**Rack controller for a cold cathode (Penning) vacuum gauge**

**Who and why**
- Operators of pump stands and coating plants have the gauge head on the chamber and need a unit in the rack that feeds it and shows the pressure.

**What it must do**
- Feed the head 2 to 3 kV DC, open circuit at nominal mains; at most 2 mA into a short; under 60 V within 5 s of switch-off.
- Show 10⁻⁷ to 10⁻² mbar on one scale at least 70 mm long. The trend must be clear at a glance, and a 20 % drift visible from 10⁻⁶ to 10⁻³ mbar.
- Let the user correct the zero from the front.
- Give a 0 to 10 V recorder signal and a changeover contact at an adjustable set point. Show the contact's state and, on request, the set point.

**What it fits**
- Flat quarter-rack frame: panel 107 x 132.5 mm, two M4 fixings 124 mm apart on the centre line, opening 104 x 114 mm.
- At most 260 mm deep behind the panel's face without plugs, 15 mm proud of it, and 2.2 kg.
- IEC 60320 C13 cord, single-pole high-voltage head plug, 2 mm recorder plugs, 4-pole relay plug at 5.08 mm pitch.

**Supply, safety, surroundings**
- 115 or 220 V ±10 %, 50/60 Hz. Voltage and fuse are changed without opening the case.
- IEC 61010-1 with protective earth; IP20; indoors, 5 to 40 °C.
- Held by its panel alone, it takes 100 N down on the rear, a 100 N pull on the head cable, and 30 N on any cover or window.

**Volume and supply base**
- 2,000 a year.
- We assemble and test in house. Regular suppliers cover machining, castings, mouldings, rubber, sheet metal, springs, extrusions, printed parts, powder metal, windings, circuit boards and finishing.

## Design

**What the brief comes down to**

Three things set the design: a long scale on a narrow panel, 2 kV beside mains and signal, and a deep box hung from two screws. With 100 N on the rear, the lower rack screw pulls (100 N × 216 mm + 19 N × 107 mm) / 124 mm = 190 N.

**Showing five decades on a 107 mm panel**

1. **A moving-coil meter.** A bar of 50 lamps over five decades steps by 26 %, so it hides a 20 % drift. Digits show the drift, but not its direction at a glance. A needle shows both, and a mirror strip behind it removes parallax.

2. **Meter on top, controls below.** A 25 mm column of controls beside the meter would leave it 82 mm. With the same 20 mm lost at the sides, the scale would shrink to about 66 mm. Over the full width, a 96 x 72 mm meter gives an 80 mm pressure arc at 100° of sweep.

3. **The movement reaches through the panel.** Barrel and cap are 25.5 mm deep behind the meter's seat. Wholly in front, they would bring the meter to 36 mm proud. They pass a 62 x 25 mm slot instead, and the zero screw's head stands 11.8 mm proud.

4. **Magnet inside the coil.** A 10 x 10 x 3 mm samarium-cobalt block between two sintered pole shoes sits in a soft steel ring of 16 mm bore. The concentric faces leave an even 2.1 mm gap, in which the coil has about 0.6 mm to either side. Two hairsprings carry the current and return the needle. A lever moves the front spring's outer end to set the zero.

**Making 2 kV in a small transformer**

5. **Step up to 560 V, then triple.** The primaries have 900 turns for 110 V. Making 2.15 kV directly takes 1,520 V rms, or 12,400 turns. The two high-voltage chambers hold 4,600, so this would need 2.7 times their room. A tripler on the board does the rest.

6. **Two equal primaries.** A rear selector puts them in series for 220 V or in parallel for 115 V. At 10 % over 115 V the 25 x 20 mm core limb sees 126.5 / (4.44 × 50 × 900 × 0.0005) = 1.27 T, which silicon steel bears.

7. **Separate chambers, cast in epoxy.** A whole 2.6 mm cheek parts the mains from the low winding, and the high windings lie beyond that. A thermal fuse in series with each primary is cast in with it.

8. **Resistors limit the current.** Two of 4.7 MΩ pass 2.47 kV / 9.4 MΩ = 0.26 mA into a short, even at 10 % over 115 V. A 9.1 MΩ bleeder drains the supply. These parts and the tripler aren't in the model yet.

**One board from panel to panel**

9. **A full-length board at the bottom.** It is 213.4 mm long, so switches, lamps, jacks and relay connector stand on it and reach both plates without wires. A 75 mm core in line with it would cut the board off from one plate. The transformer therefore sits above it on an aluminium bracket, with two 30 mm standoffs between.

**A case that carries its own rails**

10. **Extruded side walls.** A folded case of 0.91 mm sheet would offer an M3 screw under two turns of thread. One 6063 profile gives screw ports tapped 12 mm deep, cover grooves, board guides and the bracket's ledge.

11. **A 2.66 mm front plate.** The lower rack screw bends it between the side walls: 190 N × 98 mm / 4 = 4.7 N·m. Counting only the strip below the push-button hole, less the rack hole, this is about 205 MPa, over the typical 193 MPa yield of 5052-H32. A 2 mm plate would see 360 MPa. The rest of the plate shares the load; a test must show how much. Unless a sum for the whole plate clears it first, the plate must be thicker or of 6061-T6.

12. **A steel rear plate, 1.9 mm.** The cover screws are tapped in it and are undone at each service. Steel holds these short threads better than aluminium, and the earthed plate bonds both covers through toothed washers.

**How the pieces are made at 2,000 a year**

- Side walls: extruded, sawn, slots milled, tapped, anodised. This asks for one section with open ports.
- Plates, covers, bracket: turret punched, with bends at a radius of one thickness. The bracket's tie bridges are formed in the turret.
- Meter base, cover, terminal cap, zero screw, bobbin: injection moulded, with draft on the deep walls of base, cover and bobbin.
- Movement frame: zinc die casting, then drilled and tapped in one jig.
- Dial, mirror, mask, pointer, lever, bridge: laser cut from thin sheet.
- Pole shoes: pressed and sintered. Meter studs: cold headed. Flux ring and coil former: sawn from tube. Pivot bases and balance weights: turned.
- Laminations: stamped. Coils: wound. Transformer resin: poured under vacuum and cured at 60 °C, to spare the thermal fuses.
- Bought: inlet, sockets, fuse holder, switches, selector, lamps, trimmers, magnet, pivots, jewels, hairsprings, screws and cord set.

**Order of assembly**

1. Build the rotor round magnet and shoes; fit it with ring, bridge, jewels and zero lever in the frame.
2. Put studs, movement and dial in the meter base; close it with cap and cover.
3. Wind and cast the coil, close the core round it and bolt it to the bracket; hang the board below and connect the transformer leads while all lies open.
4. Screw the side walls to the front plate first, as the meter hides the upper two screws; then fit the meter.
5. Slide in board and bracket as one; screw the bracket to the ledges.
6. Fit the equipped rear plate, finish wires and earths from above, calibrate.
7. Slide in the covers from the rear, one screw each; test earth and insulation.

**Check against the brief**

| Target | Verdict |
|---|---|
| 2 to 3 kV open circuit | to be tested; estimate 2.15 kV |
| 2 mA into a short | to be tested; the two resistors give 0.26 mA at high mains |
| Under 60 V in 5 s | to be tested; the bleeder allows 5 s / (9.1 MΩ × ln(2470/60)) = 148 nF at the output |
| 10⁻⁷ to 10⁻² mbar on a scale of 70 mm, trend at a glance | length met, 80 mm, with a needle; the board feeds the meter 50 µA × 2.8 / 2.1 = 67 µA at full scale, which on the estimates turns the needle the full 100°, as 50 µA would turn it only 100° × 2.1 / 2.8 = 75°; to be tested whether needle and circuit follow all five decades |
| 20 % drift visible | to be tested; on the same estimates the needle reaches 10⁻³ mbar at 92°, which 50 µA would miss by 17°; on the dial the drift is about 1° or 0.8 mm just above 10⁻⁶ mbar, against a 0.5 mm needle, but the circuit may drift as much between 5 and 40 °C, so its compensation must be worked out |
| Zero from the front | met, ±2.9° |
| Recorder, contact, lamps, set-point display | connectors, lamps and button provided; circuit not yet modelled, and to be tested |
| Frame | panel met, 107 x 132.5 mm; body met, 101.6 x 111 mm in an opening of 104 x 114 mm; fixings met, with holes punched 4.3 mm, the fine clearance size for M4, as 4.1 mm would leave the screws only 0.05 mm all round |
| Depth, proud, mass | met; 234.6 of 260 mm, 11.8 of 15 mm, 1.9 of 2.2 kg |
| Mating plugs | C13, 2 mm and 5.08 mm met with bought connectors; the buyer must name the head plug's type |
| Mains range; outside voltage and fuse change | selector and fuse holder are at the rear; ±10 % to be tested |
| IEC 61010-1 | to be tested; the anodised side walls still need a bare contact or a lead to earth |
| IP20 | met; side slots 4 mm wide, under the 12.5 mm limit |
| 5 to 40 °C | to be tested |
| 100 N on the rear | to be tested; front plate over yield on the cautious count, with the remedy under 11 |
| 100 N cable pull | to be tested; rear plate about 70 MPa (1.43 N·m, counting only the 35 mm of metal above the fuse hole) |
| 30 N on covers | to be tested; about 0.8 mm sag in the middle, more at the free front edge, where the sum is still to be done; the top cover is 22 mm from the transformer pins, the bottom one 5 mm from the board's legs |
| 30 N on the window | to be tested; only 0.5 mm between mask and front jewel screw, so the window's sag must be calculated, and the meter cover made thicker or deeper if they touch |

**Trade-offs I accept**

- The lowest decade gets 4.5° and the highest 8°, so the middle three can spread.
- A tripped thermal fuse means a new transformer.
- The full-height panel suits flat frames, not racks with lipped rails.
- Removing the rear plate means unplugging leads, undoing an earth nut and cutting a tie.
- With an estimated 0.21 T over the shoes' length alone, the coil gives 2 × 1,400 × 0.21 T × 67 µA × 10 mm × 7 mm = 2.8 µN·m, as much as the springs need by estimate; 50 µA would give 2.1. Fringe field helps, but as field and springs are both estimates, I settle the board's final current on the first movements.

design.py (build123d, millimetres) builds the pieces and their assembly, and ends with product, the parts list, where each made piece names the folder of its shop programs. Part 1 of 3:

FILE: design.py
"""Penning gauge controller: a quarter-rack module with a mirror-scale moving-coil meter."""
from math import asin, copysign, cos, degrees, dist, pi, radians, sin, sqrt, tan

from build123d import *


UP = (Align.CENTER, Align.CENTER, Align.MIN)
DOWN = (Align.CENTER, Align.CENTER, Align.MAX)
CUT = Mode.SUBTRACT
DRAFT, LOW_DRAFT = 1, 0.6
M2_CLEAR, M3_CLOSE, M3_CLEAR = 2.4, 3.2, 3.4
WASHER_T, LOCK_T, TAG_T, FOIL_T, TIGHT, ROOT_R = 0.5, 0.4, 0.6, 0.3, 0.08, 0.35
SINK_D, FLAT_HEAD, SUNK = 6.7, 5.5, 0.2  # an M3 head, ISO 7046, lies a little under the face

# Side walls; heights count from the middle of the case
CASE_L, CASE_W, CASE_H, WEB_T = 214, 100, 111, 2
LIP_T, LIP_OUT, LIP_IN, GROOVE_W = 1.4, 0.8, 5, 1.4
PORT_IN, PORT_Z, PORT_D, PORT_SLIT, PORT_BOSS, PORT_THREAD = 6, 49.5, 2.5, 1.3, 6.4, 12
RIB_PITCH, RIB_R, RIB_H = 3, 1.05, 0.7
RIB_BANDS = [(-49, 5), (-15, 11), (34, 6)]  # lowest rib, count
VENT_L, VENT_W, VENT_R, VENT_PITCH, VENTS, VENT_ROWS = 20, 4, 1.2, 30.5, 7, (-27, 24.5)
LEDGE_W, LEDGE_T, LEDGE_SCREW_IN = 16.5, 4, 13  # carries the transformer bracket
BOARD_Z, BOARD_PLAY, GUIDE_W, GUIDE_T = -46, 0.3, 5, 1.5  # board groove

# Plates and covers
FRONT_W, FRONT_H, FRONT_T = 107, 132.5, 2.66  # the full height of a 3U panel, for a flat quarter-rack frame
MID = FRONT_H / 2
RACK_HOLE, RACK_PITCH = 4.3, 124
REAR_H, REAR_T = 104, 1.9
COVER_W, COVER_T, COVER_Z, COVER_GAP, FLANGE_W, FLANGE_H = 94.6, 0.91, 53.8, 0.3, 78, 7.2
LINER_L, LINER_W, LINER_R, LINER_T = 204, 80, 3, 0.25  # insulating sheet
CASE_SCREWS = [(x * (CASE_W / 2 - PORT_IN), y * PORT_Z) for x in (-1, 1) for y in (-1, 1)]
COVER_SCREWS = [(0, -PORT_Z), (0, PORT_Z)]  # tapped in the steel rear plate, which earths the covers

# Rear fittings, seen from behind
INLET_AT, INLET_CUT, INLET_PITCH, INLET_T, INLET_BACK = (-24.3, 30), (27.5, 20, 2), 40, 3, 24  # IEC 60320 C14
INLET_PINS = {"live": (7, 2), "neutral": (-7, 2), "earth": (0, -2)}
INLET_PIN_L, EARTH_LEAD = 12.5, 3  # earth makes first and breaks last
SOCKET_AT, SOCKET_HOLE, SOCKET_PITCH, SOCKET_T, SOCKET_BACK = (26, 30), 17, 20.5, 2, 20
FUSE_AT, FUSE_HOLE, FUSE_FLAT, FUSE_BACK = (26, -5.5), 12.2, 5.6, 16
FUSE_TABS, FUSE_TAB_L = {"tip": 0, "side": 4.55}, 7  # 2.8 x 0.5, DIN 46244
SELECTOR_SLOT, SELECTOR_TRAVEL = (9, 3, 0.8), 4
WINDOW_AT, WINDOW = (25.5, -41.2), (36.5, 11, 0.8)
INLET_SCREWS = [(INLET_AT[0] + s * INLET_PITCH / 2, INLET_AT[1]) for s in (-1, 1)]
SOCKET_SCREWS = [(SOCKET_AT[0] + x * SOCKET_PITCH / 2, SOCKET_AT[1] + y * SOCKET_PITCH / 2) for x in (-1, 1) for y in (-1, 1)]
CONNECTOR_L, CORD_D, CORD_TAIL, PLUG_D, PLUG_L, PLUG_AT = 56, 6.8, 15, 37, 60, (225, -205)
CORD_LOOPS = [(314, -22, 104), (325, -13, 141), (293, -1, 164), (252, -12, 165), (237, -30, 133), (268, -28, 108), (308, -13, 107), (346, 0, 122),
              (353, 28, 151), (320, 39, 170), (285, 15, 169), (262, -18, 154), (266, -37, 119), (304, -28, 109), (335, -39, 134), (349, -72, 155),
              (339, -112, 150), (313, -127, 122), (282, -107, 100), (251, -78, 98), (214, -61, 91), (203, -64, 52), (229, -72, 20), (269, -80, 8),
              (307, -98, 17), (327, -127, 40), (321, -158, 69), (286, -172, 87), (245, -162, 88), (218, -133, 75), (232, -106, 47), (264, -106, 19),
              (295, -133, 12), (300, -172, 27), (268, -193, 43), (229, -180, 43), (200, -148, 35), (165, -126, 42), (130, -144, 55), (122, -185, 63),
              (138, -222, 56), (170, -245, 38), (206, -263, 20), (243, -280, 9), (285, -293, 5), (326, -286, 6), (346, -250, 12), (327, -214, 17)]

# Board; the parts on it reach through the plates, at these heights above it
BOARD_W, BOARD_T, BOARD_GAP, LEG_D, LEG_HOLE = 95.5, 1.6, 0.3, 0.8, 1.1
BOARD_TOP = MID + BOARD_Z + BOARD_T
STANDOFF_L, STANDOFF_THREAD = 30, 8  # two standoffs tie the board to the transformer bracket
LEDGE_Z = BOARD_Z + BOARD_T + STANDOFF_L + WASHER_T
CONTROL_H, TRIMMER_H, SELECTOR_H, JACK_H = 5, 6, 7.5, 8.5
BUSH_D, LAMP_D, JACK_D, TRIMMER_HOLE, PANEL_PLAY = 6, 3, 4, 4.2, 0.5
TOGGLE_PIVOT, TOGGLE_SWING, BUTTON_TRAVEL = -0.8, 20, 1.5
SWITCH_LEGS = [(12, 0), (17, 0), (22, 0), (4, -2.54), (4, 2.54)]  # three contacts, and two feet that take the hand's force
LAMP_LEGS = [(3, 0), (5.54, 0)]
TRIMMER_LEGS = [(5.7, -1.27), (13.3, 1.27), (18.4, -1.27)]
JACK_LEGS = [(3, 0), (8, 0)]
SELECTOR_LEGS = [(x, y) for x in (20, 11) for y in (5, 0, -5)]
RELAY_LEGS = [(8, (1.5 - k) * 5.08) for k in range(4)]
ON_BOARD = {  # x, y, turn, legs
    "toggle": (0, 34, 0, SWITCH_LEGS), "green": (0, 19.4, 0, LAMP_LEGS), "red": (0, 14.3, 0, LAMP_LEGS),
    "button": (0, 0, 0, SWITCH_LEGS), "set point": (0, -14, 0, TRIMMER_LEGS),
    "plus": (CASE_L, -34, 180, JACK_LEGS), "ground": (CASE_L, -24, 180, JACK_LEGS), "gain": (CASE_L, -14, 180, TRIMMER_LEGS),
    "selector": (CASE_L, 0, 180, SELECTOR_LEGS), "relay": (CASE_L, WINDOW_AT[0], 180, RELAY_LEGS)}
HEADERS = {"J6": (180, 21.5, 90), "J7": (180, -14, 90), "J8": (164, -23.5, 270), "J11": (26, -24, 270)}  # pin 1 and turn; no two take the same plug
WIRE_PADS = {"high": (42, 15), "return": (54, -7.5), "head": (158, 8), "earth": (165, -10)}  # single tabs, where a housing lacks the creepage
BLADE_W, BLADE_FOOT_W, BLADE_FOOT, BLADE_TOP = 2.8, 4, 2.5, 9.5

# Transformer, EI 75 x 20, and its bracket
BRACKET_L, BRACKET_W, BRACKET_H, BRACKET_T, BRACKET_WINDOW = 90, 94, 35, REAR_T, (51, 39, 1)
BRACKET_PITCH, EARTH_D, EARTH_NUT_H = 62, 4, 3.2
EARTH_STUDS = [(1, -36, 12), (1, -14, 12), (-1, -28, 22)]  # flange, y, height: the protective earth, and the bonds of rear and front plate
BRACKET_SCREWS = [(x * BRACKET_PITCH / 2, y * (CASE_W / 2 - LEDGE_SCREW_IN)) for x in (-1, 1) for y in (-1, 1)]
TIE_L, TIE_W, TIE_H, TIE_Z = 18, 4, 3.2, 22  # bridges for ties 2.5 wide; they hold the leads off the flanges' edges
TIES = {"primaries": (1, -2), "low": (1, -25), "head": (1, 14), "high": (-1, 0)}  # flange, y
LIMB, STACK = 25, 20
CORE_BOLTS = [(x * 1.25 * LIMB, y * LIMB) for y in (-1, 1) for x in (-1, 1)]
BOARD_SCREWS = [(CASE_L / 2 + x, y) for x, y in CORE_BOLTS[:2]]

# Its coil, cast in resin: z runs along the limb, x up
BORE, TUBE_T, BOBBIN_R = (STACK + 0.4, LIMB + 0.3), 1.4, 1.4
TUBE_H, TUBE_W = (size + 2 * TUBE_T for size in BORE)
HIGH, LOW, PRIMARY = (4.1, 7.5), (3, 4), (4.2, 7.5)  # width and build of a winding
CHAMBERS = [HIGH, HIGH, LOW, PRIMARY, PRIMARY]  # the high winding's earthy end lies next to the low one
RAIL_T, CHEEK_T, CHEEK_OUT, CHEEK_TOP, CHEEK_R = 2.6, 1.4, 8.5, 23, 5
CHEEK_WALLS = [RAIL_T, CHEEK_T, RAIL_T, RAIL_T, RAIL_T, CHEEK_T]
SLOTTED, LEAD_SLOT, LEAD_Y = (1, 2, 4), 2, 8  # the inner ends rise in slots; the end cheeks and the mains barrier are whole
WIDTHS = [width for width, build in CHAMBERS]
CHEEKS = [sum(CHEEK_WALLS[:k] + WIDTHS[:k]) + (wall - sum(CHEEK_WALLS + WIDTHS)) / 2 for k, wall in enumerate(CHEEK_WALLS)]
WINDINGS = [z + (wall + width) / 2 for z, wall, width in zip(CHEEKS, CHEEK_WALLS, WIDTHS)]
BOBBIN_L, RESIN_T, RESIN_TOP = 37, 2, 26.5
PIN_D, PIN_L, PIN_SEAT = 1, 13, 3.5
COIL_PINS = {  # winding, cheek, y
    "high": (0, 0, -12), "return": (1, 2, -12), "low 1": (2, 2, 12), "low 2": (2, 2, 4),
    "a1": (3, 4, -12), "a2": (3, 4, -4), "b1": (4, 4, 12), "b2": (4, 4, 4)}
CUT_OUT, CUT_OUT_PINS = (2, 5.2, 4.1), ("a2", "b2")  # a thermal fuse lies on each primary, in series with it
INNER_ENDS, WRAP_X, LEAD_ROOM = ("return", "low 1", "a1", "b1"), CHEEK_TOP + 1, 0.7  # the windings' ends are wrapped round the pins' feet

# Meter: origin on the pointer's axis at the front plate's face, z toward the user
METER_W, METER_H, METER_D, METER_Y, AXIS_Z = 96, 72, 10.5, 22.5, 62.5
GLASS_T, GLASS_WALL, BAND_TOP, BAND_RIBS, BAND_PITCH, BAND_SIDE = 1.5, 1.4, 12.5, 24, 1, 2
BASE_W, BASE_H, BASE_D, BASE_T, DIAL_Z = 92.8, 68.8, 8.5, 1.5, 2
LUG_X, LUG_W, LUG_H, LUG_OUT = 28, 10, 2.2, 0.6
BARREL_R, BARREL_L, METER_CUT = 11.7, 24, (62, 25)
CHANNEL_R, CHANNEL_DEPTH, CHANNEL_ANGLE = 1.5, 0.5, -30  # takes the plus lead past the flux ring
STUDS = [(x * 36, METER_Y + y * 26) for x in (-1, 1) for y in (-1, 1)]
STUD_L, STUD_FLATS, SHOULDER_D, SHOULDER_L, STUD_PLAY = 8, 7, 5, 1.1, 0.1
PRY_X, PRY_NOTCH = 18, (5, 1)  # for a blade, in the cover's lower rim
EAR_X, DIAL_SCREW_X, BOSS_D, BOSS_L, PILOT_D, PILOT_WAIST, TERMINAL_X, TERMINAL_D = 17, 26, 5, 5.5, 1.7, 1.5, 6, 2
DIAL_W, DIAL_H, DIAL_T = 89.4, 65.4, 0.61
SWEEP, OVERRUN, ARC_DROP = 100, 2, 26.5  # the scale's arcs are centred below the pointer's axis
VOLT_R, PRESSURE_R, MIRROR_R, MIRROR_ANGLE = 65.7, 69.6, (66.4, 68.8), 57.5
TICK_W, BOLD_W, TICK_L, LONG_L, BOLD_L, TICK_DEPTH = 0.2, 0.5, 1.2, 2.3, 3, 0.3
DECADES = [1.5, 6, 37.5, 64.5, 92, 100]  # degrees from zero, 1e-7 to 1e-2 mbar
STEPS = [0, 3.5, 8.5, 11.5, 17, 22, 26.5, 30.5, 33, 35, 36.3, 42, 44.5, 49, 52, 54.5, 56.5, 58.5, 60.5, 62.5, 70, 76, 81, 84, 86, 87.5, 89, 90, 91, 97]
ZERO_Y, ZERO_HEAD, ZERO_HOLE, ZERO_PIN, ZERO_THROW = -6.5, 7, 3.6, 1.2, 0.8
MASK_Z = METER_D - GLASS_T - FOIL_T
CLIP_T, CLIP_Z = 0.6, MASK_Z - 0.8

# Movement
MAGNET_L, MAGNET_T, MAGNET_ROOM, SHOE_D, RING_D, RING_T, RING_L = 10, 3, 10.2, 11.8, 19, 1.5, 14
FORMER, FORMER_T, FORMER_W, COIL_T, COIL_W = (13.5, 12, 0.7), 0.2, 3.1, 0.5, 2.6
COIL_Z = BASE_T - RING_L / 2
COIL_END = FORMER[1] / 2 + COIL_T
FOOT_D, FOOT_L, COLLAR_D, COLLAR_L = 2.4, 2.3, 1.2, 3.4
SADDLE_D, SADDLE_T, SADDLE_W, SADDLE_DROP = 4.4, 0.4, 3.175, COIL_T + FORMER_T
PIVOT_D, PIVOT_HOLE, PIVOT_L, PIVOT_SEAT, POINT_R, END_PLAY = 0.5, 0.55, 2, 2.1, 0.02, 0.02
SPRING_SEAT, SPRING_R, SPRING_W, SPRING_T, SPRING_TURNS, COLLET_R = 3, 3.4, 0.3, 0.025, 4, 0.9
COIL_TAIL = [(-2.8, 0), (-2.1, FOOT_L + FOIL_T), (-COLLAR_D / 2, SPRING_SEAT - 0.1)]  # an end of the coil, up to the collet on its pivot base
JEWEL_SEAT, JEWEL_D, JEWEL_L = 3.7, 1.6, 3.5
POST_W, EAR_T, EAR_W, PAD_X, SOLE_T = 2.8, 1.5, 5, 11.5, 2
POINTER_L, POINTER_W, TAIL_L, TAIL_W, TAIL_ANGLE = 52.5, 0.5, 8.5, 1.2, 35
WEIGHT_D, WEIGHT_T, WEIGHT_R = 3, 0.8, 6.35
TAILS = [Rot(0, 0, 180 + s * TAIL_ANGLE) for s in (-1, 1)]
POINTER_Z, BRIDGE_Z, SOLE_Z = COIL_Z + COIL_END + FOOT_L, COIL_Z + COIL_END + JEWEL_SEAT, COIL_Z - COIL_END - JEWEL_SEAT
ANCHOR_D, ANCHOR_PIN, ANCHOR_L = 2, 0.8, 5
ANCHOR_Y, ANCHOR_Z = -SPRING_R - ANCHOR_PIN / 2, SOLE_Z + 1 - ANCHOR_L
BRIDGE_T, STOP_R, STOP_D, STOP_L, TAB_W, TAB_L = 1.52, 6, 0.8, 3, 1.6, 2.2
LEVER_Z = BRIDGE_Z + BRIDGE_T
STOP_ANGLE = radians(SWEEP / 2 + OVERRUN) + asin((POINTER_W + STOP_D) / 2 / STOP_R)
STOPS = [(s * STOP_R * sin(STOP_ANGLE), STOP_R * cos(STOP_ANGLE)) for s in (-1, 1)]


def on_flange(side, y, z):
    """A place on the outside of the bracket's front (-1) or rear (1) flange, with x upward."""
    return Plane((side * BRACKET_L / 2, y, z), x_dir=(0, 0, 1), z_dir=(side, 0, 0)).location


FRONT = Plane((0, 0, MID), x_dir=(0, -1, 0), z_dir=(-1, 0, 0)).location
METER = FRONT * Pos(0, AXIS_Z - MID, FRONT_T)
ROTOR = METER * Rot(0, 0, SWEEP / 2)
ENDS = [METER * Pos(0, 0, COIL_Z) * Rot(turn, 0, 0) * Pos(0, 0, COIL_END) for turn in (0, 180)]
REAR = Plane((CASE_L, 0, MID), x_dir=(0, 1, 0), z_dir=(1, 0, 0)).location
INLET, SOCKET, FUSE = (REAR * Pos(*at, REAR_T) for at in (INLET_AT, SOCKET_AT, FUSE_AT))
BRACKET = Pos(CASE_L / 2, 0, MID + LEDGE_Z)
CORE = BRACKET * Pos(0, 0, BRACKET_T)
EARTH_SEATS = [on_flange(*at) for at in EARTH_STUDS]
STUD_TAGS = [BRACKET * seat * Pos(0, 0, WASHER_T) for seat in EARTH_SEATS]
BOBBIN = CORE * Plane((0, 0, STACK / 2), x_dir=(0, 0, 1), z_dir=(0, 1, 0)).location
PIN_AT = {name: Location((CHEEK_TOP - PIN_SEAT, y, CHEEKS[cheek]), (0, 90, 0)) for name, (winding, cheek, y) in COIL_PINS.items()}
CUT_OUT_AT = [Pos(TUBE_H / 2 + PRIMARY[1] + CUT_OUT[0] / 2, y, WINDINGS[winding]) for winding, cheek, y in map(COIL_PINS.get, CUT_OUT_PINS)]
CAP = METER * Pos(0, 0, -BARREL_L - BASE_T)
SEAT = {name: Location((x, y, BOARD_TOP), (0, 0, turn)) for name, (x, y, turn, legs) in ON_BOARD.items()}
PLUG = Location((*PLUG_AT, PLUG_D / 2), (0, 90, 0))
FLIP = Rot(180, 0, 0)
FRONT_EARTH_AT = (20, 22)  # behind the meter, on a bare patch
FRONT_EARTH = FRONT * Pos(*FRONT_EARTH_AT) * FLIP
FRONT_TAG = FRONT_EARTH * Pos(0, 0, LOCK_T) * Rot(0, 0, -40)
REAR_TAGS = [REAR * Pos(*at, -LOCK_T) * FLIP * Rot(0, 0, turn) for at, turn in zip(SOCKET_SCREWS, (170, 180))]


def patch(x0, x1, y0, y1, mode=Mode.ADD):
    """A rectangle between limits."""
    return Polygon((x0, y0), (x1, y0), (x1, y1), (x0, y1), align=None, mode=mode)


def drafted(x0, x1, width):
    """An outline that narrows both ways from the mould's parting at x = 0."""
    side = [(x, width / 2 - abs(x) * tan(radians(LOW_DRAFT))) for x in (x1, 0, x0)]
    return Polygon(*side, *[(x, -y) for x, y in side[::-1]], align=None)


def block(x0, x1, width, z0, z1):
    """A block between limits, centred in y."""
    return Solid.make_box(x1 - x0, width, z1 - z0, Plane((x0, -width / 2, z0)))


def rod(d, z0, z1, at=(0, 0)):
    """A cylinder along z."""
    return Solid.make_cylinder(d / 2, z1 - z0, Plane((*at, z0)))


def stem(d, x0, x1, z, y=0):
    """A cylinder along x."""
    return Solid.make_cylinder(d / 2, x1 - x0, Plane((x0, y, z), z_dir=(1, 0, 0)))


def legs(places):
    return [rod(LEG_D, -3, 0, at) for at in places]


def point(place, x=0, y=0, z=0):
    return list((place * Pos(x, y, z)).position)


# Case

def side_section():
    """x runs inward from the outer face."""
    top = CASE_H / 2
    shelf = top - LIP_T - GROOVE_W
    guide = BOARD_Z + BOARD_T + BOARD_PLAY
    with BuildSketch() as section:
        patch(0, WEB_T, 0, top)
        patch(-LIP_OUT, LIP_IN, top - LIP_T, top)
        patch(0, PORT_IN, PORT_Z - PORT_BOSS / 2, shelf)
        with Locations((PORT_IN, PORT_Z)):  # open screw port
            Circle(PORT_BOSS / 2)
            Circle(PORT_D / 2, mode=CUT)
            Polygon((1, -PORT_SLIT / 2), (4, -2), (4, 2), (1, PORT_SLIT / 2), align=None, mode=CUT)
        mirror(about=Plane.XZ)
        patch(0, GUIDE_W, BOARD_Z - 1, BOARD_Z)
        patch(0, GUIDE_W, guide, guide + GUIDE_T)
        patch(0, LEDGE_W, LEDGE_Z - LEDGE_T, LEDGE_Z)
        fillet(section.vertices().filter_by_position(Axis.Y, LEDGE_Z - LEDGE_T, LEDGE_Z), 0.6)
        fillet(section.vertices().filter_by(lambda v: abs(v.Y) > top - 0.1), 0.4)
        with Locations(*[(RIB_R - RIB_H, z + k * RIB_PITCH) for z, count in RIB_BANDS for k in range(count)]):
            Circle(RIB_R)
    return section.sketch


def make_side_wall():
    with BuildPart() as wall:
        with BuildSketch(Plane.YZ):
            add(side_section())
        extrude(amount=CASE_L / 2, both=True)
        with BuildSketch(Plane.XZ):
            with Locations(*[(0, z) for z in VENT_ROWS]), GridLocations(VENT_PITCH, 0, VENTS, 1):
                RectangleRounded(VENT_L, VENT_W, VENT_R)
        extrude(amount=-WEB_T, mode=CUT)
        with Locations(*[Plane((s * CASE_L / 2, PORT_IN, z), z_dir=(s, 0, 0)) for s in (-1, 1) for z in (-PORT_Z, PORT_Z)]):
            Hole(3 / 2, PORT_THREAD)
        with Locations((0, LEDGE_SCREW_IN, LEDGE_Z)), GridLocations(BRACKET_PITCH, 0, 2, 1):
            Hole(3 / 2, LEDGE_T)
    return wall.part


def panel_holes(side, *parts):
    """Place and diameter of the holes for parts on the board; side is -1 at the front, 1 at the rear."""
    return [((side * ON_BOARD[name][1], BOARD_TOP + high - MID), d) for name, high, d in parts]


RACK_HOLES = [(0, -RACK_PITCH / 2), (0, RACK_PITCH / 2)]
LAMP_HOLES = panel_holes(-1, ("green", CONTROL_H, LAMP_D + PANEL_PLAY), ("red", CONTROL_H, LAMP_D + PANEL_PLAY))
FRONT_HOLES = [*[(at, RACK_HOLE) for at in RACK_HOLES], *[((x, y + AXIS_Z - MID), M3_CLEAR) for x, y in STUDS],
               *panel_holes(-1, ("toggle", CONTROL_H, BUSH_D + PANEL_PLAY), ("button", CONTROL_H, BUSH_D + PANEL_PLAY), ("set point", TRIMMER_H, TRIMMER_HOLE))]
FRONT_SINKS = [*CASE_SCREWS, FRONT_EARTH_AT]
REAR_HOLES = [(SOCKET_AT, SOCKET_HOLE), *[(at, M3_CLEAR) for at in INLET_SCREWS + SOCKET_SCREWS],
              *panel_holes(1, ("plus", JACK_H, JACK_D + PANEL_PLAY), ("ground", JACK_H, JACK_D + PANEL_PLAY), ("gain", TRIMMER_H, TRIMMER_HOLE))]
REAR_WINDOWS = [(INLET_AT, INLET_CUT), (WINDOW_AT, WINDOW), ((0, BOARD_TOP + SELECTOR_H - MID), SELECTOR_SLOT)]


def make_front_plate():
    with BuildPart() as plate:
        with BuildSketch():
            Rectangle(FRONT_W, FRONT_H)
            with Locations((0, AXIS_Z - MID)):
                SlotOverall(*METER_CUT, mode=CUT)
            for at, d in FRONT_HOLES + LAMP_HOLES:
                with Locations(at):
                    Circle(d / 2, mode=CUT)
        extrude(amount=FRONT_T)
        with Locations(*[(*at, FRONT_T) for at in FRONT_SINKS]):
            CounterSinkHole(M3_CLEAR / 2, SINK_D / 2, counter_sink_angle=90)
    return plate.part


def fuse_hole(play=0):
    with BuildSketch() as hole:
        Circle(FUSE_HOLE / 2 - play)
        patch(-FUSE_HOLE, FUSE_HOLE, FUSE_FLAT - play, FUSE_HOLE, CUT)  # flat against turning
    return hole.sketch


def make_rear_plate():
    with BuildPart() as plate:
        with BuildSketch():
            Rectangle(CASE_W, REAR_H)
            for at, d in REAR_HOLES + [(at, M3_CLOSE) for at in CASE_SCREWS] + [(at, 3) for at in COVER_SCREWS]:
                with Locations(at):
                    Circle(d / 2, mode=CUT)
            for at, size in REAR_WINDOWS:
                with Locations(at):
                    RectangleRounded(*size, mode=CUT)
            with Locations(FUSE_AT):
                add(fuse_hole(), mode=CUT)
        extrude(amount=REAR_T)
    return plate.part


def bent_edge(outside, high, t):
    """Section of a flange bent up at a radius of one thickness, from the start of its bend."""
    with BuildSketch() as section:
        with Locations((outside - 2 * t, 2 * t)):
            Circle(2 * t)
            Circle(t, mode=CUT)
        patch(outside - 2 * t, outside, 0, 2 * t, Mode.INTERSECT)
        patch(outside - t, outside, 2 * t, high)
    return section.sketch


COVER_END = CASE_L + REAR_T + COVER_T


def make_cover():
    with BuildPart() as cover:
        with BuildSketch():
            patch(COVER_GAP, CASE_L, -COVER_W / 2, COVER_W / 2)
            patch(CASE_L, COVER_END - 2 * COVER_T, -FLANGE_W / 2, FLANGE_W / 2)
        extrude(amount=COVER_T)
        with BuildSketch(Plane.XZ):
            add(bent_edge(COVER_END, FLANGE_H, COVER_T))
        extrude(amount=FLANGE_W / 2, both=True)
        with Locations(Plane((COVER_END, 0, COVER_Z - PORT_Z), z_dir=(1, 0, 0))):
            Hole(M3_CLEAR / 2, 2 * COVER_T)
    return cover.part


def make_insulating_sheet():
    with BuildPart() as sheet:
        with BuildSketch():
            RectangleRounded(LINER_L, LINER_W, LINER_R)
        extrude(amount=LINER_T)
    return sheet.part


def make_main_board():
    with BuildPart() as board:
        with BuildSketch():
            patch(BOARD_GAP, CASE_L - BOARD_GAP, -BOARD_W / 2, BOARD_W / 2)
            with Locations(*[tuple(point(SEAT[name], *leg)[:2]) for name in ON_BOARD for leg in ON_BOARD[name][3]], *WIRE_PADS.values()):
                Circle(LEG_HOLE / 2, mode=CUT)
            with Locations(*BOARD_SCREWS):
                Circle(M3_CLOSE / 2, mode=CUT)
        extrude(amount=BOARD_T)
    return board.part


# Transformer

BRACKET_HOLES = [(at, M3_CLEAR) for at in BRACKET_SCREWS + CORE_BOLTS]


def make_bracket():
    with BuildPart() as bracket:
        with BuildSketch(Plane.XZ):
            patch(0, BRACKET_L / 2 - 2 * BRACKET_T, 0, BRACKET_T)
            add(bent_edge(BRACKET_L / 2, BRACKET_H, BRACKET_T))
            mirror(about=Plane.YZ)
        extrude(amount=BRACKET_W / 2, both=True)
        with BuildSketch():
            RectangleRounded(*BRACKET_WINDOW)
            for at, d in BRACKET_HOLES:
                with Locations(at):
                    Circle(d / 2)
        extrude(amount=BRACKET_T, mode=CUT)
        with Locations(*EARTH_SEATS):
            Hole(EARTH_D / 2, BRACKET_T)
        ties = [Plane(on_flange(*at, TIE_Z) * Rot(90, 0, 0)) for at in TIES.values()]
        for drop, mode in ((0, Mode.ADD), (BRACKET_T, CUT)):
            with BuildSketch(*ties), Locations((0, TIE_H / 2 - drop)):
                Trapezoid(TIE_L, TIE_H, 45)
            extrude(amount=TIE_W / 2, both=True, mode=mode)
    return bracket.part


def lamination(y0, y1):
    """A length of the scrapless EI pattern."""
    with BuildSketch() as sheet:
        patch(-1.5 * LIMB, 1.5 * LIMB, y0, y1)
        with GridLocations(1.5 * LIMB, 0, 2, 1):
            Rectangle(LIMB / 2, 1.5 * LIMB, mode=CUT)
        with Locations(*CORE_BOLTS):
            Circle(M3_CLEAR / 2, mode=CUT)
    return sheet.sketch


def make_e_core():
    with BuildPart() as core:
        extrude(lamination(-1.25 * LIMB, 0.75 * LIMB), STACK)
    return core.part


def make_i_core():
    with BuildPart() as core:
        extrude(lamination(0.75 * LIMB, 1.25 * LIMB), STACK)
    return core.part


def make_bobbin():
    bottom, wide = -TUBE_H / 2 - CHEEK_OUT, TUBE_W + 2 * CHEEK_OUT
    with BuildPart() as bobbin:
        with BuildSketch(Plane.XZ):
            for z, wall in zip(CHEEKS, CHEEK_WALLS):
                with Locations((0, z)):
                    drafted(bottom, CHEEK_TOP, wall)
        extrude(amount=wide, both=True)
        with BuildSketch() as outline:
            drafted(bottom, CHEEK_TOP, wide)
            fillet(outline.vertices().filter_by(lambda v: abs(v.X) > 1), CHEEK_R)
        extrude(amount=BOBBIN_L / 2, both=True, mode=Mode.INTERSECT)
        with BuildSketch(Plane.YZ.offset(TUBE_H / 2)), Locations(*[(y, CHEEKS[k]) for k in SLOTTED for y in (-LEAD_Y, LEAD_Y)]):
            Rectangle(LEAD_SLOT, RAIL_T)
        extrude(amount=CHEEK_TOP, taper=-DRAFT, mode=CUT)
        with BuildSketch() as tube:
            drafted(-TUBE_H / 2, TUBE_H / 2, TUBE_W)
            fillet(tube.vertices().filter_by(lambda v: abs(v.X) > 1), BOBBIN_R)
        extrude(amount=BOBBIN_L / 2, both=True)
        with BuildSketch():
            Rectangle(*BORE)
        extrude(amount=BOBBIN_L / 2, both=True, taper=-LOW_DRAFT, mode=CUT)
        add([place * make_pin(PIN_D, PIN_L) for place in PIN_AT.values()], mode=CUT)
    return bobbin.part


def make_winding(width, build):
    with BuildPart() as winding:
        with BuildSketch():
            RectangleRounded(TUBE_H + 2 * build, TUBE_W + 2 * build, BOBBIN_R + build)
            RectangleRounded(TUBE_H, TUBE_W, BOBBIN_R, mode=CUT)
        extrude(amount=width / 2, both=True)
    return winding.part


def bent_wire(*corners):
    with BuildLine() as path:
        FilletPolyline(*corners, radius=0.6 * min(map(dist, corners, corners[1:])))
    return path.wire()


def lead_outs():
    """The path of each wire in the resin: it rises from a winding or thermal fuse, an inner end in its slot, and runs across."""
    def inner(winding, cheek, y):
        return TUBE_H / 2 + 1, y, CHEEKS[cheek] + copysign(CHEEK_WALLS[cheek] / 2 - 0.3, WINDINGS[winding] - CHEEKS[cheek])

    def outer(winding, y, rise=0):
        return TUBE_H / 2 + CHAMBERS[winding][1] + rise, y, WINDINGS[winding]

    ends = {"link": (inner(0, 1, LEAD_Y), (TUBE_H / 2 + HIGH[1] - 1, LEAD_Y, CHEEKS[1] + CHEEK_T / 2))}
    for name, (winding, cheek, y) in COIL_PINS.items():
        start = inner(winding, cheek, copysign(LEAD_Y, y)) if name in INNER_ENDS else outer(winding, y, CUT_OUT[0] if name in CUT_OUT_PINS else 0)
        pin = Vector(WRAP_X, y, CHEEKS[cheek])
        ends[name] = start, tuple(pin + (Vector(WRAP_X, *start[1:]) - pin).normalized() * PIN_D / 2)
        if name in CUT_OUT_PINS:
            ends[f"{name} fuse"] = outer(winding, -y / 2), outer(winding, y - copysign(CUT_OUT[1] / 2, y), 0.7 * CUT_OUT[0])
    return {name: bent_wire(start, (end[0], *start[1:]), end) for name, (start, end) in ends.items()}


def wound_bobbin():
    """The bobbin on its mandrel, with its chambers wound from cheek to cheek, its pins, its thermal fuses and the wires between them."""
    paths = lead_outs().values()
    with BuildPart() as coil:
        add(make_bobbin())
        for start, end, (width, build) in zip(CHEEKS, CHEEKS[1:], CHAMBERS):
            with BuildSketch(Plane.XY.offset(start)):
                RectangleRounded(TUBE_H + 2 * build, TUBE_W + 2 * build, BOBBIN_R + build)
            extrude(amount=end - start)
        with Locations(*PIN_AT.values()):
            Cylinder((PIN_D + TIGHT) / 2, PIN_L, align=UP)
        with Locations(*CUT_OUT_AT):
            Box(*CUT_OUT[:2], PRIMARY[0] + CHEEK_T)
        for path in paths:
            with BuildSketch(Plane(path @ 0, z_dir=path % 0)):
                Circle(LEAD_ROOM / 2)
            sweep(path=path)
    return coil.part


def make_coil_casting():
    """Solid insulation round all windings and cheeks; only the tube's ends and the pins come through."""
    bottom, wide = -TUBE_H / 2 - CHEEK_OUT - RESIN_T, TUBE_W + 2 * (CHEEK_OUT + RESIN_T)
    with BuildPart() as casting:
        with BuildSketch() as outline:
            drafted(bottom, RESIN_TOP, wide)
            fillet(outline.vertices().filter_by(lambda v: abs(v.X) > 1), CHEEK_R + RESIN_T)
            Rectangle(TUBE_H - TUBE_T, TUBE_W - TUBE_T, mode=CUT)
        extrude(amount=BOBBIN_L, both=True)
        with BuildSketch(Plane.XZ):
            drafted(bottom, RESIN_TOP, BOBBIN_L)
        extrude(amount=wide, both=True, mode=Mode.INTERSECT)
        add(wound_bobbin(), mode=CUT)
    return casting.part


# Meter

def make_meter_base():
    with BuildPart() as base:
        with BuildSketch(Plane((0, METER_Y, DIAL_Z))) as rim:
            RectangleRounded(BASE_W, BASE_H, 0.8)
        extrude(amount=BASE_D - DIAL_Z, taper=DRAFT)
        extrude(rim.sketch, -DIAL_Z, taper=DRAFT)
        with BuildSketch(Plane((0, METER_Y, BASE_T))):
            RectangleRounded(BASE_W - 2 * BASE_T, BASE_H - 2 * BASE_T, 0.5)
        extrude(amount=BASE_D, taper=-DRAFT, mode=CUT)
        fillet(base.edges(Select.LAST).group_by(Axis.Z)[0], ROOT_R)
        with BuildSketch():
            Circle(BARREL_R)
        extrude(amount=-BARREL_L, taper=DRAFT)
        with BuildSketch():
            Rectangle(2 * EAR_X, BASE_T)
        extrude(amount=-BARREL_L, taper=LOW_DRAFT)
        for x, length in ((EAR_X, BARREL_L), (DIAL_SCREW_X, BOSS_L)):  # the long bosses take the movement in front and the cap behind
            with BuildSketch(), GridLocations(2 * x, 0, 2, 1):
                Circle(BOSS_D / 2)
            extrude(amount=-length, taper=LOW_DRAFT)
        with BuildSketch(Plane.XY.offset(BASE_T)):
            Circle(BARREL_R - BASE_T)
        extrude(amount=-BARREL_L - BASE_T, taper=DRAFT, mode=CUT)
        with BuildSketch(Plane.XY.offset(BASE_T)), PolarLocations(BARREL_R - BASE_T + CHANNEL_DEPTH - CHANNEL_R, 1, CHANNEL_ANGLE):
            Circle(CHANNEL_R)
        extrude(amount=-BARREL_L - BASE_T, taper=DRAFT, mode=CUT)
        with BuildSketch(Plane.XY.offset(BASE_T)):  # seats of the dial
            with Locations(*STUDS):
                Circle(5.5)
            with GridLocations(2 * DIAL_SCREW_X, 0, 2, 1):
                Circle(4)
        extrude(amount=DIAL_Z - BASE_T)
        with BuildSketch(Plane.XY.offset(-BARREL_L / 2)), GridLocations(2 * EAR_X, 0, 2, 1):  # two core pins meet at the waist
            Circle(PILOT_WAIST / 2)
        extrude(amount=BARREL_L, both=True, taper=-LOW_DRAFT, mode=CUT)
        with Locations((0, 0, DIAL_Z)), GridLocations(2 * DIAL_SCREW_X, 0, 2, 1):
            Hole(PILOT_D / 2, DIAL_Z + BOSS_L - 1)
        with Locations(*STUDS):
            add(make_meter_stud(STUD_PLAY), mode=CUT)
        with BuildSketch(*[Plane((x, METER_Y, DIAL_Z), x_dir=(0, 1, 0), z_dir=(1, 0, 0)) for x in (-LUG_X, LUG_X)]):
            edge = BASE_H / 2  # snap lugs with their lead-in
            Polygon((edge - 0.2, 0), (edge + LUG_OUT, 0), (edge + LUG_OUT, 0.5), (edge - 0.2, LUG_H), align=None)
            mirror(about=Plane.YZ)
        extrude(amount=LUG_W / 2, both=True)
    return base.part


def make_meter_stud(play=0):
    """The hexagon keys it in the base; the shoulder bears on the front plate, so that the nut doesn't load the plastic."""
    with BuildPart() as stud:
        with BuildSketch(Plane.XY.offset(SHOULDER_L)):
            RegularPolygon((STUD_FLATS + play) / 2, 6, major_radius=False)
        extrude(amount=DIAL_Z - SHOULDER_L)
        Cylinder((SHOULDER_D + play) / 2, SHOULDER_L, align=UP)
        Cylinder(3 / 2, STUD_L, align=DOWN)
    return stud.part


def make_terminal_cap():  # closes the barrel once the movement's leads are drawn through its terminals
    with BuildPart() as cap:
        with BuildSketch():
            Circle(BARREL_R)
            SlotCenterToCenter(2 * EAR_X, BOSS_D + 1)
        extrude(amount=BASE_T)
        with BuildSketch(Plane.XY.offset(BASE_T)):  # dust lip
            Circle(RING_D / 2)
            Circle(RING_D / 2 - 1.2, mode=CUT)
        extrude(amount=1)
        for x, d in ((EAR_X, M2_CLEAR), (TERMINAL_X, TERMINAL_D)):
            with GridLocations(2 * x, 0, 2, 1):
                Hole(d / 2)
    return cap.part


SNAP_WINDOW = (LUG_W + 0.6, LUG_H + 0.1)


def cover_room():
    with BuildPart() as room:
        with BuildSketch(Plane((0, METER_Y, 0))):
            RectangleRounded(METER_W - 2 * GLASS_WALL, METER_H - 2 * GLASS_WALL, 0.6)
        extrude(amount=METER_D - GLASS_T, taper=DRAFT)
        fillet(room.edges().group_by(Axis.Z)[-1], ROOT_R)
        with Locations((0, METER_Y - METER_H / 2)), GridLocations(2 * PRY_X, 0, 2, 1):
            Box(PRY_NOTCH[0], 4 * GLASS_WALL, PRY_NOTCH[1], align=UP)
    return room.part


def make_meter_cover():
    with BuildPart() as cover:
        with BuildSketch(Plane((0, METER_Y, 0))):
            RectangleRounded(METER_W, METER_H, 0.8)
        extrude(amount=METER_D, taper=DRAFT)
        chamfer(cover.edges().group_by(Axis.Z)[-1], 0.4)
        add(cover_room(), mode=CUT)
        grooves = [BAND_TOP - (k + 0.5) * BAND_PITCH for k in range(BAND_RIBS)]
        with BuildSketch(Plane.YZ), Locations(*[(y, METER_D) for y in grooves]):
            Polygon((-0.35, 0), (0, -0.25), (0.35, 0), align=None)
        extrude(amount=METER_W / 2, both=True, mode=CUT)
        with BuildSketch(Plane.XY.offset(METER_D)):  # the ribs run on round both sides
            with Locations(*[(METER_W / 2, y) for y in grooves]):
                Polygon((0, -0.45), (0, 0.45), (-0.45, 0), align=None)
            mirror(about=Plane.YZ)
        extrude(amount=-BAND_SIDE, mode=CUT)
        with Locations((0, METER_Y, DIAL_Z + LUG_H / 2)), GridLocations(2 * LUG_X, METER_H, 2, 2):
            Box(SNAP_WINDOW[0], 4 * GLASS_WALL, SNAP_WINDOW[1], mode=CUT)
        with Locations((0, ZERO_Y, METER_D)):
            Hole(ZERO_HOLE / 2, GLASS_T)
    return cover.part


def make_mask():
    with BuildPart() as mask:
        with BuildSketch() as strip:
            patch(ROOT_R - BASE_W / 2, BASE_W / 2 - ROOT_R, METER_Y - BASE_H / 2 + ROOT_R, BAND_TOP)
            fillet(strip.vertices(), 0.6)
            with Locations((0, ZERO_Y)):
                Circle(ZERO_HOLE / 2 + 0.2, mode=CUT)
        extrude(amount=FOIL_T)
    return mask.part


def reach(angle, arc_r):
    """From the pointer's axis to an arc of the scale, at an angle from upright."""
    a = radians(angle)
    return sqrt(arc_r**2 - (ARC_DROP * sin(a)) ** 2) - ARC_DROP * cos(a)


def ticks():
    """Angle from upright, inner and outer radius, and width of each tick."""
    marks = [(k * SWEEP / 50, VOLT_R, -TICK_L if k % 5 else -LONG_L, TICK_W) for k in range(51)]
    marks += [(a, PRESSURE_R, TICK_L, TICK_W) for a in STEPS] + [(a, PRESSURE_R, BOLD_L, BOLD_W) for a in DECADES]
    return [(a - SWEEP / 2, *sorted(reach(a - SWEEP / 2, r) + more for more in (0, length)), w) for a, r, length, w in marks]


def scale_band(r0, r1, angle):
    with BuildSketch() as band:
        with Locations((0, -ARC_DROP)):
            Circle(r1)
            Circle(r0, mode=CUT)
        wide = METER_H * tan(radians(angle))
        Polygon((0, 0), (wide, METER_H), (-wide, METER_H), align=None, mode=Mode.INTERSECT)
    return band.sketch


def make_dial():
    with BuildPart() as dial:
        with BuildSketch():
            with Locations((0, METER_Y)):
                RectangleRounded(DIAL_W, DIAL_H, 1)
            patch(-EAR_X - 3.5, EAR_X + 3.5, -METER_H, 3.5, CUT)  # room for the movement
            with GridLocations(2 * DIAL_SCREW_X, 0, 2, 1):
                Circle(M2_CLEAR / 2, mode=CUT)
            add(scale_band(*MIRROR_R, MIRROR_ANGLE), mode=CUT)
        extrude(amount=DIAL_T)
        with BuildSketch(Plane.XY.offset(DIAL_T)):
            add([scale_band(r - TICK_W / 2, r + TICK_W / 2, SWEEP / 2) for r in (VOLT_R, PRESSURE_R)])
            for angle, inner, outer, width in ticks():
                with Locations(Rot(0, 0, -angle)):
                    patch(-width / 2, width / 2, inner, outer)
        extrude(amount=-TICK_DEPTH, mode=CUT)
    return dial.part


def make_mirror():
    with BuildPart() as strip:
        with BuildSketch():
            add(scale_band(MIRROR_R[0] - 3, MIRROR_R[1] + 3, MIRROR_ANGLE + 4))
            Rectangle(DIAL_W - 1, 2 * METER_H, mode=Mode.INTERSECT)
        extrude(amount=FOIL_T)
    return strip.part


def make_zero_screw():
    with BuildPart() as screw:
        shank, foot = ZERO_HOLE / 2 - 0.1, LEVER_Z + FOIL_T + 0.5
        with BuildSketch(Plane.XZ):  # the groove takes an E-clip DIN 6799 2.3
            Polygon((0, foot), (shank, foot), (shank, CLIP_Z), (1.15, CLIP_Z), (1.15, CLIP_Z + CLIP_T + 0.15), (shank, CLIP_Z + CLIP_T + 0.15),
                    (shank, METER_D), (ZERO_HEAD / 2, METER_D + 0.05), (ZERO_HEAD / 2, METER_D + 1.1), (0, METER_D + 1.3), align=None)
        revolve(axis=Axis.Z)
        with Locations((0, -ZERO_THROW, LEVER_Z - 0.2)):  # eccentric pin, pointed to find the lever's slot
            Cylinder(ZERO_PIN / 2, foot - LEVER_Z + 0.2, align=UP)
            Cone(0.15, ZERO_PIN / 2, 0.8, align=DOWN)
        with Locations((0, 0, METER_D + 0.6)):
            Box(ZERO_HEAD + 1, 1, 1, align=UP, mode=CUT)
    return screw.part


def lever_outline(tab_end):
    with BuildSketch() as outline:
        Circle(3)
        patch(-TAB_W / 2, TAB_W / 2, 0, tab_end)
        SlotCenterPoint((0, (ZERO_Y - 1) / 2), (0, 0), 3.2)
        Circle(JEWEL_D / 2 + 0.1, mode=CUT)
        SlotCenterPoint((0, ZERO_Y), (0, ZERO_Y + ZERO_THROW + 0.2), ZERO_PIN + 0.3, mode=CUT)
    return outline.sketch


def make_zero_lever():
    with BuildPart() as lever:
        extrude(lever_outline(SPRING_R - FOIL_T), FOIL_T)
        with BuildSketch(Plane.YZ):  # the tab holds the front hairspring
            add(bent_edge(SPRING_R + FOIL_T, TAB_L + FOIL_T, FOIL_T))
        extrude(amount=TAB_W / 2, both=True)
    return lever.part

def frame_room():
    """The room between the frame's posts, with the ribs that carry the magnet."""
    seat = Plane.XY.offset(COIL_Z - MAGNET_L / 2)
    with BuildPart() as room:
        with BuildSketch(seat):
            Rectangle(MAGNET_ROOM, SHOE_D)
        extrude(amount=20, taper=-LOW_DRAFT)
        with BuildSketch(seat):
            Rectangle(MAGNET_ROOM, SHOE_D)
            with GridLocations(MAGNET_ROOM, 0, 2, 1):
                Circle(0.8, mode=CUT)
        extrude(amount=SOLE_Z - COIL_Z + MAGNET_L / 2, taper=DRAFT)
    return room.part


def frame_sole():
    with BuildSketch(Plane.XY.offset(SOLE_Z)) as sole:
        SlotCenterPoint((0, ANCHOR_Y / 2), (0, 0), EAR_W)
    return sole.sketch


def frame_casting():
    with BuildPart() as frame:
        with BuildSketch(Plane.XY.offset(BASE_T)):
            Circle(RING_D / 2 - RING_T - 0.06)
            Rectangle(RING_D, POST_W, mode=Mode.INTERSECT)
        extrude(amount=SOLE_Z - SOLE_T - BASE_T, taper=LOW_DRAFT)
        extrude(frame_sole(), -SOLE_T)
        with BuildSketch(Plane.XY.offset(BASE_T)):
            Rectangle(2 * PAD_X, POST_W)
            with GridLocations(PAD_X + EAR_X, 0, 2, 1):
                SlotCenterToCenter(EAR_X - PAD_X, EAR_W)
        extrude(amount=EAR_T)
        add([rod(EAR_W, BASE_T, BRIDGE_Z, (x, 0)) for x in (-PAD_X, PAD_X)])
        add(frame_room(), mode=CUT)
    return frame.part


def make_movement_frame():
    with BuildPart() as frame:
        add(frame_casting())
        for d, places in ((M2_CLEAR, [(-EAR_X, 0), (EAR_X, 0)]), (2, [(-PAD_X, 0), (PAD_X, 0)]), (JEWEL_D, [(0, 0)]), (ANCHOR_D, [(0, ANCHOR_Y)])):
            with Locations(*places):
                Hole(d / 2)
    return frame.part


def make_bridge():
    with BuildPart() as bridge:
        with BuildSketch():
            SlotCenterToCenter(2 * PAD_X, EAR_W + 0.6)
            with Locations(*STOPS):
                Circle(1.8)
                Circle(STOP_D / 2 + 0.025, mode=CUT)
            Circle(JEWEL_D / 2, mode=CUT)
            with GridLocations(2 * PAD_X, 0, 2, 1):
                Circle(M2_CLEAR / 2, mode=CUT)
        extrude(amount=BRIDGE_T)
    return bridge.part


def make_pole_shoe():
    """Makes the field even over the coil's swing; the pair straddles the frame's posts."""
    with BuildPart() as shoe:
        with BuildSketch():
            Circle(SHOE_D / 2)
            patch(-SHOE_D, SHOE_D, -SHOE_D, MAGNET_T / 2, CUT)
        extrude(amount=MAGNET_L / 2, both=True)
    return shoe.part


def make_flux_ring():
    with BuildPart() as ring:
        Cylinder(RING_D / 2, RING_L)
        Hole(RING_D / 2 - RING_T)
    return ring.part


def make_coil_former():
    with BuildPart() as former:
        with BuildSketch():
            RectangleRounded(*FORMER)
            offset(amount=-FORMER_T, mode=CUT)
        extrude(amount=FORMER_W / 2, both=True)
    return former.part


def make_moving_coil():
    with BuildPart() as coil:
        with BuildSketch():
            RectangleRounded(FORMER[0] + 2 * COIL_T, FORMER[1] + 2 * COIL_T, FORMER[2] + COIL_T)
            RectangleRounded(*FORMER, mode=CUT)
        extrude(amount=COIL_W / 2, both=True)
    return coil.part


PIVOT_BASE_PROFILE = [(COLLAR_D / 2, COLLAR_L), (COLLAR_D / 2, FOOT_L), (FOOT_D / 2, FOOT_L), (FOOT_D / 2, SADDLE_T),
                      (SADDLE_D / 2, SADDLE_T), (SADDLE_D / 2, -SADDLE_DROP)]


def make_pivot_base():
    """Its saddle straddles the coil and centres on the former's edges; both are cemented in one jig, which holds them in line."""
    with BuildPart() as base:
        with BuildSketch(Plane.XZ):
            Polygon((0, -SADDLE_DROP), *PIVOT_BASE_PROFILE[::-1], (0, COLLAR_L), align=None)
        revolve(axis=Axis.Z)
        Box(SADDLE_W, 2 * SADDLE_D, SADDLE_DROP, align=DOWN, mode=CUT)
        with Locations((0, 0, COLLAR_L)):
            Hole(PIVOT_HOLE / 2, COLLAR_L - PIVOT_SEAT)
    return base.part


def make_balance_weight():
    with BuildPart() as weight:
        Cylinder(WEIGHT_D / 2, WEIGHT_T, align=UP)
    return weight.part


def make_pointer():
    with BuildPart() as pointer:
        with BuildSketch():
            patch(-POINTER_W / 2, POINTER_W / 2, 0, POINTER_L)
            with Locations(*TAILS):
                patch(-TAIL_W / 2, TAIL_W / 2, 0, TAIL_L)
            Circle(1.5)
            Circle(COLLAR_D / 2 + 0.1, mode=CUT)
        extrude(amount=FOIL_T)
    return pointer.part


# Bought parts

def make_pin(d, length, bore=0):
    with BuildPart() as pin:
        Cylinder(d / 2, length, align=UP)
        if bore:
            Hole(bore / 2)
    return pin.part


def cross_recess(d, top):
    with BuildPart() as recess:
        with BuildSketch(Plane.XZ, Plane.YZ):
            Polygon((-d / 2, top), (-d / 6, top - d / 2), (d / 6, top - d / 2), (d / 2, top), align=None)
        extrude(amount=d / 9, both=True)
    return recess.part


def make_pan_screw(d, length):
    head_d, head_h = {2: (4, 1.6), 2.2: (4.2, 1.8), 3: (5.6, 2.4), 4: (8, 3.1)}[d]
    with BuildPart() as screw:
        Cylinder(head_d / 2, head_h, align=UP)
        fillet(screw.edges().group_by(Axis.Z)[-1], head_h / 2)
        Cylinder(d / 2, length, align=DOWN)
        add(cross_recess(d, head_h), mode=CUT)
    return screw.part


def make_countersunk_screw(length):
    with BuildPart() as screw:
        Cone(3 / 2, SINK_D / 2, (SINK_D - 3) / 2, align=DOWN)
        add(rod(FLAT_HEAD, -length, -SUNK), mode=Mode.INTERSECT)
        add(rod(3, -SUNK - length, -SUNK))
        add(cross_recess(3, -SUNK), mode=CUT)
    return screw.part


def make_nut(d, flats, high):
    with BuildPart() as nut:
        with BuildSketch():
            RegularPolygon(flats / 2, 6, major_radius=False)
            Circle(d / 2, mode=CUT)
        extrude(amount=high)
    return nut.part


def make_nylon_nut():
    with BuildPart() as nut:
        add([make_nut(3, 5.5, 2.4), make_pin(5.2, 4, 3)])
    return nut.part


def make_e_clip():
    with BuildPart() as clip:
        with BuildSketch():
            Circle(3)
            Circle(2.3 / 2, mode=CUT)
            Polygon((0, -0.8), (3, -1.4), (3, 1.4), (0, 0.8), align=None, mode=CUT)
        extrude(amount=CLIP_T)
    return clip.part


def make_hairspring():
    step = (SPRING_R - COLLET_R) / (2 * SPRING_TURNS)
    with BuildPart() as spring:
        with BuildSketch():
            with BuildLine():
                for inset in (0, SPRING_T):
                    for k in range(2 * SPRING_TURNS):
                        r, side = COLLET_R + k * step - inset, (-1) ** k
                        CenterArc((0, -side * step / 2), r + step / 2, side * 90, 180)
                for r in (COLLET_R, SPRING_R):
                    Line((0, r), (0, r - SPRING_T))
            make_face()
            patch(-0.4, 0.4, SPRING_R - 0.1, SPRING_R)  # soldered end
            Circle(COLLET_R + SPRING_T)
            Circle(COLLAR_D / 2, mode=CUT)  # collet
        extrude(amount=SPRING_W)
    return spring.part


def make_core_magnet():
    with BuildPart() as magnet:
        Box(MAGNET_L, MAGNET_T, MAGNET_L)
    return magnet.part


def make_pivot():
    """A point of 55 degrees."""
    shoulder = PIVOT_L - (PIVOT_D / 2 - POINT_R) / tan(radians(55 / 2))
    with BuildPart() as pivot:
        with BuildSketch(Plane.XZ):
            Polygon((0, 0), (PIVOT_D / 2, 0), (PIVOT_D / 2, shoulder), (POINT_R, PIVOT_L), (0, PIVOT_L), align=None)
        revolve(axis=Axis.Z)
    return pivot.part


def make_jewel_screw():
    """A vee of 80 degrees, in which only the pivot's point bears."""
    depth = PIVOT_SEAT + PIVOT_L - JEWEL_SEAT + END_PLAY / 2
    with BuildPart() as screw:
        Cylinder(JEWEL_D / 2, JEWEL_L, align=UP)
        Cone(POINT_R + depth * tan(radians(80 / 2)), POINT_R, depth, align=UP, mode=CUT)
        add(block(-JEWEL_D, JEWEL_D, 0.3, JEWEL_L - 0.4, JEWEL_L), mode=CUT)
    return screw.part


def make_anchor_bush():
    with BuildPart() as bush:
        add([rod(ANCHOR_D + TIGHT, -SOLE_T, 0), rod(ANCHOR_D + 0.5, 0, 0.2)])
        Hole(ANCHOR_PIN / 2)
    return bush.part


TERMINAL_OUT, TERMINAL_IN = 5, BASE_T + 0.3


def make_meter_terminal():
    """Hollow: the lead is drawn through it and soldered outside."""
    with BuildPart() as terminal:
        add([rod(TERMINAL_D + TIGHT, 0, BASE_T), rod(3.2, -0.6, 0), rod(2.8, BASE_T, TERMINAL_IN), rod(1.5, -TERMINAL_OUT, 0)])
        Hole(0.45)
    return terminal.part


def make_thermal_fuse():
    with BuildPart() as fuse:
        Box(*CUT_OUT)
    return fuse.part


def make_standoff():
    with BuildPart() as standoff:
        Cylinder(3.25, STANDOFF_L, align=UP)
        chamfer(standoff.edges().filter_by(GeomType.CIRCLE), 0.44)
        with BuildSketch():
            RegularPolygon(5.5 / 2, 6, major_radius=False, rotation=30)
        extrude(amount=STANDOFF_L, mode=Mode.INTERSECT)
        add([rod(3, z, z + STANDOFF_THREAD) for z in (0, STANDOFF_L - STANDOFF_THREAD)], mode=CUT)
    return standoff.part


def make_board_tab():  # 2.8 x 0.8, DIN 46244
    with BuildPart() as blade:
        add([block(-BLADE_FOOT_W / 2, BLADE_FOOT_W / 2, LEG_D, 0, BLADE_FOOT), block(-BLADE_W / 2, BLADE_W / 2, LEG_D, 0, BLADE_TOP), block(-0.3, 0.3, LEG_D, -3, 0)])
    return blade.part


def inlet_mouth(play=0):
    """IEC 60320 C14, earth pin below."""
    with BuildSketch() as mouth:
        Rectangle(24.6 - 2 * play, 16.6 - 2 * play)
        chamfer(mouth.vertices().group_by(Axis.Y)[0], 4.8)
        fillet(mouth.vertices().group_by(Axis.Y)[-1], 2)
    return mouth.sketch


def make_mains_inlet():
    with BuildPart() as inlet:
        with BuildSketch() as flange:
            Polygon((-25, 0), (-17.8, -11.5), (17.8, -11.5), (25, 0), (17.8, 11.5), (-17.8, 11.5), align=None)
            fillet(flange.vertices().filter_by_position(Axis.Y, -1, 1), 5)
            fillet(flange.vertices().filter_by(lambda v: abs(v.Y) > 11), 2)
        extrude(amount=INLET_T)
        with BuildSketch():
            RectangleRounded(28.6, 20.6, 3.5)
        extrude(amount=INLET_T + 1)
        with BuildSketch():
            RectangleRounded(INLET_CUT[0] - 0.4, INLET_CUT[1] - 0.4, INLET_CUT[2] + 0.3)
        extrude(amount=-16)
        extrude(Pos(0, 0, INLET_T + 1) * inlet_mouth(), -16.5, mode=CUT)
        for name, at in INLET_PINS.items():
            with Locations((*at, -13)):
                Box(2, 4, INLET_PIN_L + (EARTH_LEAD if name == "earth" else 0), align=UP)
                Box(0.8, 4.8, INLET_BACK - 13, align=DOWN)
        with Locations((0, 0, INLET_T)), GridLocations(INLET_PITCH, 0, 2, 1):
            CounterSinkHole(M3_CLEAR / 2, SINK_D / 2, counter_sink_angle=90)
    return inlet.part


def make_cord_connector():
    with BuildPart() as connector:
        extrude(inlet_mouth(0.2), -16)
        with Locations(*[(*at, -16) for at in INLET_PINS.values()]):
            Box(2.2, 4.2, 15.5, align=UP, mode=CUT)
        for z, w, h in ((0, 26, 18), (18, 26, 18), (32, 16, 15)):
            with BuildSketch(Plane.XY.offset(z)):
                RectangleRounded(w, h, 4)
        loft(ruled=True)
        add([rod(CORD_D + 2, 32, CONNECTOR_L - 4), *[rod(14.5 - k, 33 + 5 * k, 37 + 5 * k) for k in range(4)]])
    return connector.part
